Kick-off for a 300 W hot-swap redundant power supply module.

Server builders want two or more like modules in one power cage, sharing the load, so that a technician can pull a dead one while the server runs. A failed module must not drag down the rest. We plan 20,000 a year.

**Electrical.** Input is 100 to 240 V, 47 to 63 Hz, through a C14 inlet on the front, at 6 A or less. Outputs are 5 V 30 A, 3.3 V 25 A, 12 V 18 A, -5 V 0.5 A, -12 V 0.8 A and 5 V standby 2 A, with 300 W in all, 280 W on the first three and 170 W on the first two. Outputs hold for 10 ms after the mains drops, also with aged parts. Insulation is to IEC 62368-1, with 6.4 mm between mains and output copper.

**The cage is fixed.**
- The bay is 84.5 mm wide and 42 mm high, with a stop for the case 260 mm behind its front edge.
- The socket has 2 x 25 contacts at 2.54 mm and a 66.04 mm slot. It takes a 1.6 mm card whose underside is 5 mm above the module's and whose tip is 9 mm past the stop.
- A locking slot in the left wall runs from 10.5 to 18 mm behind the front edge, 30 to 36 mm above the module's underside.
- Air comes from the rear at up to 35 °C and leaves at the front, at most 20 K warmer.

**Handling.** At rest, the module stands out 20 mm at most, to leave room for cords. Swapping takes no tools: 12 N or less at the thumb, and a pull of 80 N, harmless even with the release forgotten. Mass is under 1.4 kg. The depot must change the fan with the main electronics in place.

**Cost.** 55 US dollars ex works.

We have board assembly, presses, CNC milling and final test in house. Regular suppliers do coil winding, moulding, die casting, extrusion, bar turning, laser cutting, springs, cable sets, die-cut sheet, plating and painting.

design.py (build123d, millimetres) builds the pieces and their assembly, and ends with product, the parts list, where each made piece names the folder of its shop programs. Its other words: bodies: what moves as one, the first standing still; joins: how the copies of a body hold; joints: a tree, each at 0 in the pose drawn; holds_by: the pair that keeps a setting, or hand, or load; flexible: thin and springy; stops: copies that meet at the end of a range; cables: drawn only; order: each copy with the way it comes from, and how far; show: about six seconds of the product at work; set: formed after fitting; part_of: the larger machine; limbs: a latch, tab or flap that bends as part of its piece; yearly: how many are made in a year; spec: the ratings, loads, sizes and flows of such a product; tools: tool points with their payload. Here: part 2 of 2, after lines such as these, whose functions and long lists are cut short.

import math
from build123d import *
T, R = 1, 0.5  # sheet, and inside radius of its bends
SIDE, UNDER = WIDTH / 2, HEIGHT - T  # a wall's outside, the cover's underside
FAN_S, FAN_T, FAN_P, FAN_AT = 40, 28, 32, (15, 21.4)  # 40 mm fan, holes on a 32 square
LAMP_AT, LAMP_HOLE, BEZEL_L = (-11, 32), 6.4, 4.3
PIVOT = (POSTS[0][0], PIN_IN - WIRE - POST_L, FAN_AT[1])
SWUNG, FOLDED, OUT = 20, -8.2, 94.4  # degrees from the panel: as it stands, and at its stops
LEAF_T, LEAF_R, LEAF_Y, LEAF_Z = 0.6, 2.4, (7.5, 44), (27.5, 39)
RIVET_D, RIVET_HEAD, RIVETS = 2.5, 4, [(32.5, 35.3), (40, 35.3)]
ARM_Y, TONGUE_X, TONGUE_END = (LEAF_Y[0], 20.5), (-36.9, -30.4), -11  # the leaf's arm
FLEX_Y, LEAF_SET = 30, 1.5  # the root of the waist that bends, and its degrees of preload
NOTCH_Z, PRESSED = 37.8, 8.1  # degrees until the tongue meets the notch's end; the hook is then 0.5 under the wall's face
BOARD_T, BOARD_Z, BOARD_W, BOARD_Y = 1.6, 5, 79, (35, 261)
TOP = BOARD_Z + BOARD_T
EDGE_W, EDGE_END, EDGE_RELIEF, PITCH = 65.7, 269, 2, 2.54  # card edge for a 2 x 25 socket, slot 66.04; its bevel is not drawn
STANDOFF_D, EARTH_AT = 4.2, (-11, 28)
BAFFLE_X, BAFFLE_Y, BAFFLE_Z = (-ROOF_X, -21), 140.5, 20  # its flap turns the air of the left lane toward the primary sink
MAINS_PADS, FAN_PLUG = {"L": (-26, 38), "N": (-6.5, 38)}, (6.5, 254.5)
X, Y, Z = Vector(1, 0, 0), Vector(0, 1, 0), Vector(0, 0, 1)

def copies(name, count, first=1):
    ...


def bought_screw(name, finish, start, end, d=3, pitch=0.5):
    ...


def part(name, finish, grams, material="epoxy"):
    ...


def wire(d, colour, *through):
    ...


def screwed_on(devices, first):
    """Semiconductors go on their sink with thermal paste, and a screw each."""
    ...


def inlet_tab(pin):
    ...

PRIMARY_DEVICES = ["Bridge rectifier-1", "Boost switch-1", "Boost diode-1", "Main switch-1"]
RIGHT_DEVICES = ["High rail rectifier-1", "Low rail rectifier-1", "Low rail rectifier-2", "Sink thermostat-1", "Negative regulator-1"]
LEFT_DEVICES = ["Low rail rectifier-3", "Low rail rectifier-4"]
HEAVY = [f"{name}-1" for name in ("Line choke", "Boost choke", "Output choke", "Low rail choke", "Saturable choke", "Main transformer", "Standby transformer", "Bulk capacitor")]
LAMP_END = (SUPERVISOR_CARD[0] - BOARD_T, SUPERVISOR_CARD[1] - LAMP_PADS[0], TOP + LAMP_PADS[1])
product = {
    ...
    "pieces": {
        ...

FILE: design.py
        "Foot screw": bought_screw("pan head screw M3 x 8, locking patch", "zinc steel", 0, 8),
        "Card header": part("right-angle pin header 1 x 12, 2.54 pitch", "black plastic", 1, "brass, tinned"),
        "Long card header": part("right-angle pin header 1 x 18, 2.54 pitch", "black plastic", 1.5, "brass, tinned"),
        "Bridge rectifier": part("bridge rectifier GBU 8 A 800 V, 6.5 W", "black plastic", 4),
        "Boost switch": part("MOSFET 600 V 20 A, TO-220F, 5 W", "black plastic", 2),

        "Boost diode": part("SiC diode 600 V 6 A, TO-220F, 2 W", "black plastic", 2),
        "Main switch": part("MOSFET 900 V 11 A, TO-220F, 6 W", "black plastic", 2),
        # Each rectifier's watts are at its own rail's limit. The three rails give 280 W together, so the right sink takes 22 W at most (5 V 30 A, 12 V 9 A)
        "High rail rectifier": part("dual Schottky diode 100 V 40 A, TO-220F, 12 W", "black plastic", 2),
        "Low rail rectifier": part("dual Schottky diode 45 V 60 A, TO-220F, 9 W freewheeling and half of that forward", "black plastic", 2),
        "Sink thermostat": part("bimetal thermostat, opens at 100 C, TO-220 with isolated tab", "black plastic", 2),
        "Negative regulator": part("PNP transistor 60 V 3 A, TO-220F, 3.5 W", "black plastic", 2),
        "Line choke": part("common-mode choke 2 x 4 mH 6 A, 1.5 W", "copper", 16, "ferrite and copper"),
        "Boost choke": part("toroidal choke 700 uH 6 A, 3 W", "copper", 45, "iron powder and copper"),
        "Output choke": part("coupled toroidal choke 8 uH 30 A, three windings, 4 W", "copper", 50, "iron powder and copper"),
        "Low rail choke": part("toroidal choke 6 uH 25 A, 2 W", "copper", 24, "iron powder and copper"),
        "Saturable choke": part("magnetic amplifier core, 5 turns, 25 A, 1 W", "copper", 6, "amorphous alloy and copper"),
        "Main transformer": part("forward transformer PQ32/30, 64 : 64 : 3 : 7 : 7 turns, reinforced insulation, 5 W loss", "#d8b820 plastic", 85, "ferrite and copper"),
        "Standby transformer": part("flyback transformer EE19, 5 V 2 A and 15 V, reinforced insulation, 0.6 W loss", "#d8b820 plastic", 10, "ferrite and copper"),
        "Bulk capacitor": part("snap-in electrolytic capacitor 270 uF 420 V 105 C, 30 x 25", "#1c2430 plastic", 32, "aluminium"),
        "Bleed resistor": part("metal film resistor 100 kohm 1%, 3 W, 500 V, 5 x 15, 1.4 W", "#8c5a3c plastic", 1),
    },
    "bodies": {"frame": ["Base-1"], "handle": ["Handle-1"], "rotor": ["Fan rotor-1"]},
    "joins": [
        *[[name, "Base-1", "press"] for name in copies("Standoff", 6)],  # clinched; their hexagon heads are not drawn
        *[[name, "Latch leaf-1", "stake"] for name in copies("Leaf rivet", 2)],
        *[[f"Pivot pin-{k}", f"Handle post-{k}", "press"] for k in (1, 2)],
        ["Inlet-1", "Base-1", "snap"], ["Lamp bezel-1", "Base-1", "snap"], ["Lamp-1", "Lamp bezel-1", "clamp"],
        *[[name, "Main board-1", "solder"] for name in PRIMARY_DEVICES + RIGHT_DEVICES + LEFT_DEVICES + HEAVY + ["Bleed resistor-1", "Card header-1", "Long card header-1"]],
        *[[f"{name}-1", "Main board-1", "glue"] for name in ("Boost choke", "Output choke", "Low rail choke", "Main transformer", "Bulk capacitor")],  # a bead of silicone, not drawn
        ["Card header-1", "Drive card-1", "solder"], ["Long card header-1", "Supervisor card-1", "solder"], ["Roof liner-1", "Cover-1", "glue"],
    ],
    "joints": [
        {"name": "handle", "type": "hinge", "on": "frame", "moves": "handle", "at": PIVOT, "axis": [0, 0, -1], "range": [FOLDED - SWUNG, OUT - SWUNG], "holds_by": "hand"},
        {"name": "fan", "type": "hinge", "on": "frame", "moves": "rotor", "at": [FAN_AT[0], T, FAN_AT[1]], "axis": [0, 1, 0]},
    ],

    # The waist bends along its length, under 6 N of the thumb to let go and 8 N at the stop; here it turns about its root
    "limbs": [{"name": "latch", "of": "Latch leaf-1", "box": [[-SIDE - 3, TONGUE_END - 1, LEAF_Z[0] - 1], [TONGUE_X[1] + 1, FLEX_Y, LEAF_Z[1] + 1]],
               "at": [T - SIDE + LEAF_T / 2, FLEX_Y, RIVETS[0][1]], "axis": [0, 0, 1], "range": [0, PRESSED], "with": ["Thumb tab-1", "Tab screw-1", "Tab nut-1"]}],
    "stops": [
        {"joint": "handle", "at": FOLDED - SWUNG, "between": ["Handle-1", "Handle post-1"]},
        {"joint": "handle", "at": OUT - SWUNG, "between": ["Handle-1", "Handle post-1"]},
        {"joint": "latch", "at": PRESSED, "between": ["latch", "Base-1"]},
    ],
    # Mains leads are soldered and sleeved at the inlet; fan and lamp leads are sleeved past the mains parts. Sleeves and the fan's plug are not drawn
    "cables": [
        wire(2.2, "brown", (inlet_tab("L"), Y), ((*MAINS_PADS["L"], TOP), -Z)),
        wire(2.2, "blue", (inlet_tab("N"), Y), ((-20, 33, 21), X), ((*MAINS_PADS["N"], TOP), -Z)),
        wire(2.2, "green", (inlet_tab("E"), Y), ((-31, 30, 9), -Z), ((EARTH_AT[0] - 9, EARTH_AT[1], BOARD_Z + 1.6), X)),
        *[wire(1.2, colour, ((FAN_AT[0] - FAN_S / 2, 14, 27 + s), -X), ((-9 + s, 45, 35), Y), ((-9 + s, 100, 37), Y), ((-6 + s, 165, 38), Y),
               ((FAN_PLUG[0] + s, 200, 39.3), Y), ((FAN_PLUG[0] + s, 243, 36), Y), ((FAN_PLUG[0] + s, FAN_PLUG[1], TOP + 5), -Z)) for s, colour in ((-2, "red"), (0, "black"), (2, "yellow"))],
        *[wire(1.2, colour, ((LAMP_AT[0] + s, BEZEL_L + 5, LAMP_AT[1]), Y), ((-35, 60, 27 + s), Y), ((-37.5, BAFFLE_Y, 17 + s), Y), ((-38, 178, LAMP_END[2] + s), Y), ((*LAMP_END[:2], LAMP_END[2] + s), X))
          for s, colour in ((-PITCH / 2, "black"), (PITCH / 2, "white"))],
    ],
    "order": [
        {"put": ["Base-1"]},
        {"put": copies("Standoff", 6), "from": [0, 0, -1], "travel": 10},
        {"put": ["Latch leaf-1"], "path": [[3.6, 0, 0], [0, 0, 15]]},
        {"put": copies("Leaf rivet", 2), "from": [-1, 0, 0], "travel": 10},
        {"put": ["Inlet-1", "Lamp bezel-1"], "from": [0, -1, 0], "travel": 30},
        {"put": ["Lamp-1"], "from": [0, 1, 0], "travel": 15},
        {"put": ["Earth lug-1"], "from": [0, 0, 1], "travel": 45},
        {"put": ["Earth screw-1"], "from": [0, 0, 1], "travel": 45},
        {"put": ["Fan frame-1", "Fan rotor-1"], "path": [[0, 1, 0], [0, 0, 45]]},
        {"put": ["Finger guard-1"], "from": [0, -1, 0], "travel": 10},
        {"put": copies("Fan screw", 2), "from": [0, -1, 0], "travel": 20},
        {"group": "bail", "steps": [
            {"put": ["Handle-1"]},
            {"put": copies("Handle post", 2), "from": [0, 1, 0], "travel": 15},
            {"put": ["Pivot pin-1"], "from": [0, 0, -1], "travel": 10},
            {"put": ["Pivot pin-2"], "from": [0, 0, 1], "travel": 10},
            {"put": copies("Post stud", 2), "from": [0, 1, 0], "travel": 10}]},
        {"put": ["@bail"], "from": [0, -1, 0], "travel": 45},

        {"put": copies("Post nut", 2), "from": [0, 1, 0], "travel": 6},
        {"put": ["Thumb tab-1"], "from": [0, 0, 1], "travel": 15},
        {"put": ["Tab nut-1"], "from": [0, 0, -1], "travel": 10},
        {"put": ["Tab screw-1"], "from": [0, 0, 1], "travel": 10},
        {"put": ["Liner-1"], "path": [[0, 0, 5], [0, 15, 0], [0, 0, 45]]},
        {"group": "primary", "steps": [{"put": ["Primary sink-1"]}, *screwed_on(PRIMARY_DEVICES, 1)]},
        {"group": "right", "steps": [{"put": ["Output sink-1"]}, *screwed_on(RIGHT_DEVICES, 5)]},
        {"group": "left", "steps": [{"put": ["Output sink-2"]}, *screwed_on(LEFT_DEVICES, 10)]},
        *[{"group": group, "steps": [{"put": [card]}, {"put": [pins], "from": [-1, 0, 0], "travel": 10}]}
          for group, card, pins in (("drive", "Drive card-1", "Card header-1"), ("supervisor", "Supervisor card-1", "Long card header-1"))],
        {"group": "converter", "steps": [
            {"put": ["Main board-1"]},
            *[{"put": [group], "from": [0, 0, 1], "travel": 40} for group in ("@primary", "@right", "@left", "@drive", "@supervisor")],
            {"put": copies("Foot screw", 6), "from": [0, 0, -1], "travel": 15},
            {"put": HEAVY + ["Bleed resistor-1"], "from": [0, 0, 1], "travel": 40}]},
        {"put": ["@converter"], "path": [[0, 0, 3], [0, 15, 0], [0, 0, 45]]},
        {"put": copies("Board screw", 5), "from": [0, 0, 1], "travel": 45},
        {"group": "lid", "steps": [{"put": ["Cover-1"]}, {"put": ["Roof liner-1"], "from": [0, 0, -1], "travel": 30}]},
        {"put": ["@lid"], "from": [0, 0, 1], "travel": 35},
        {"put": copies("Top screw", 4) + copies("Case screw", 2), "from": [0, 0, 1], "travel": 10},
        {"put": copies("Case screw", 2, 3), "from": [-1, 0, 0], "travel": 10},
        {"put": copies("Case screw", 2, 5), "from": [1, 0, 0], "travel": 10},
    ],
    "show": [
        {"light": True, "seconds": 0.5},
        {"move": {"fan": 2160}, "seconds": 2, "steady": True},
        {"move": {"handle": OUT - SWUNG}, "seconds": 1},
        {"move": {"latch": PRESSED}, "seconds": 0.7},
        {"move": {"latch": 0}, "seconds": 0.5},
        {"move": {"handle": FOLDED - SWUNG}, "seconds": 1.3},
    ],
    "spec": {
        "volts": 230, "watts": 300, "grams": 1200,  # it takes 100 to 240 V
        "mates": [["Inlet-1", "C14"], ["Base-1", "fan 40 seat"]],
        "swap": {"pull": [0, -1, 0], "grip": "Handle-1", "release": "latch", "tools": False},
        "air": {"in": [0, 1, 0], "watts": 86, "rise": 18},
        "live": {"Primary sink-1": 340},
        "loads": [{"on": "Handle-1", "newtons": 80, "way": [0, -1, 0], "at": PIVOT}],  # the hand pulls on the bar, swung out in line with the pins
    },
}
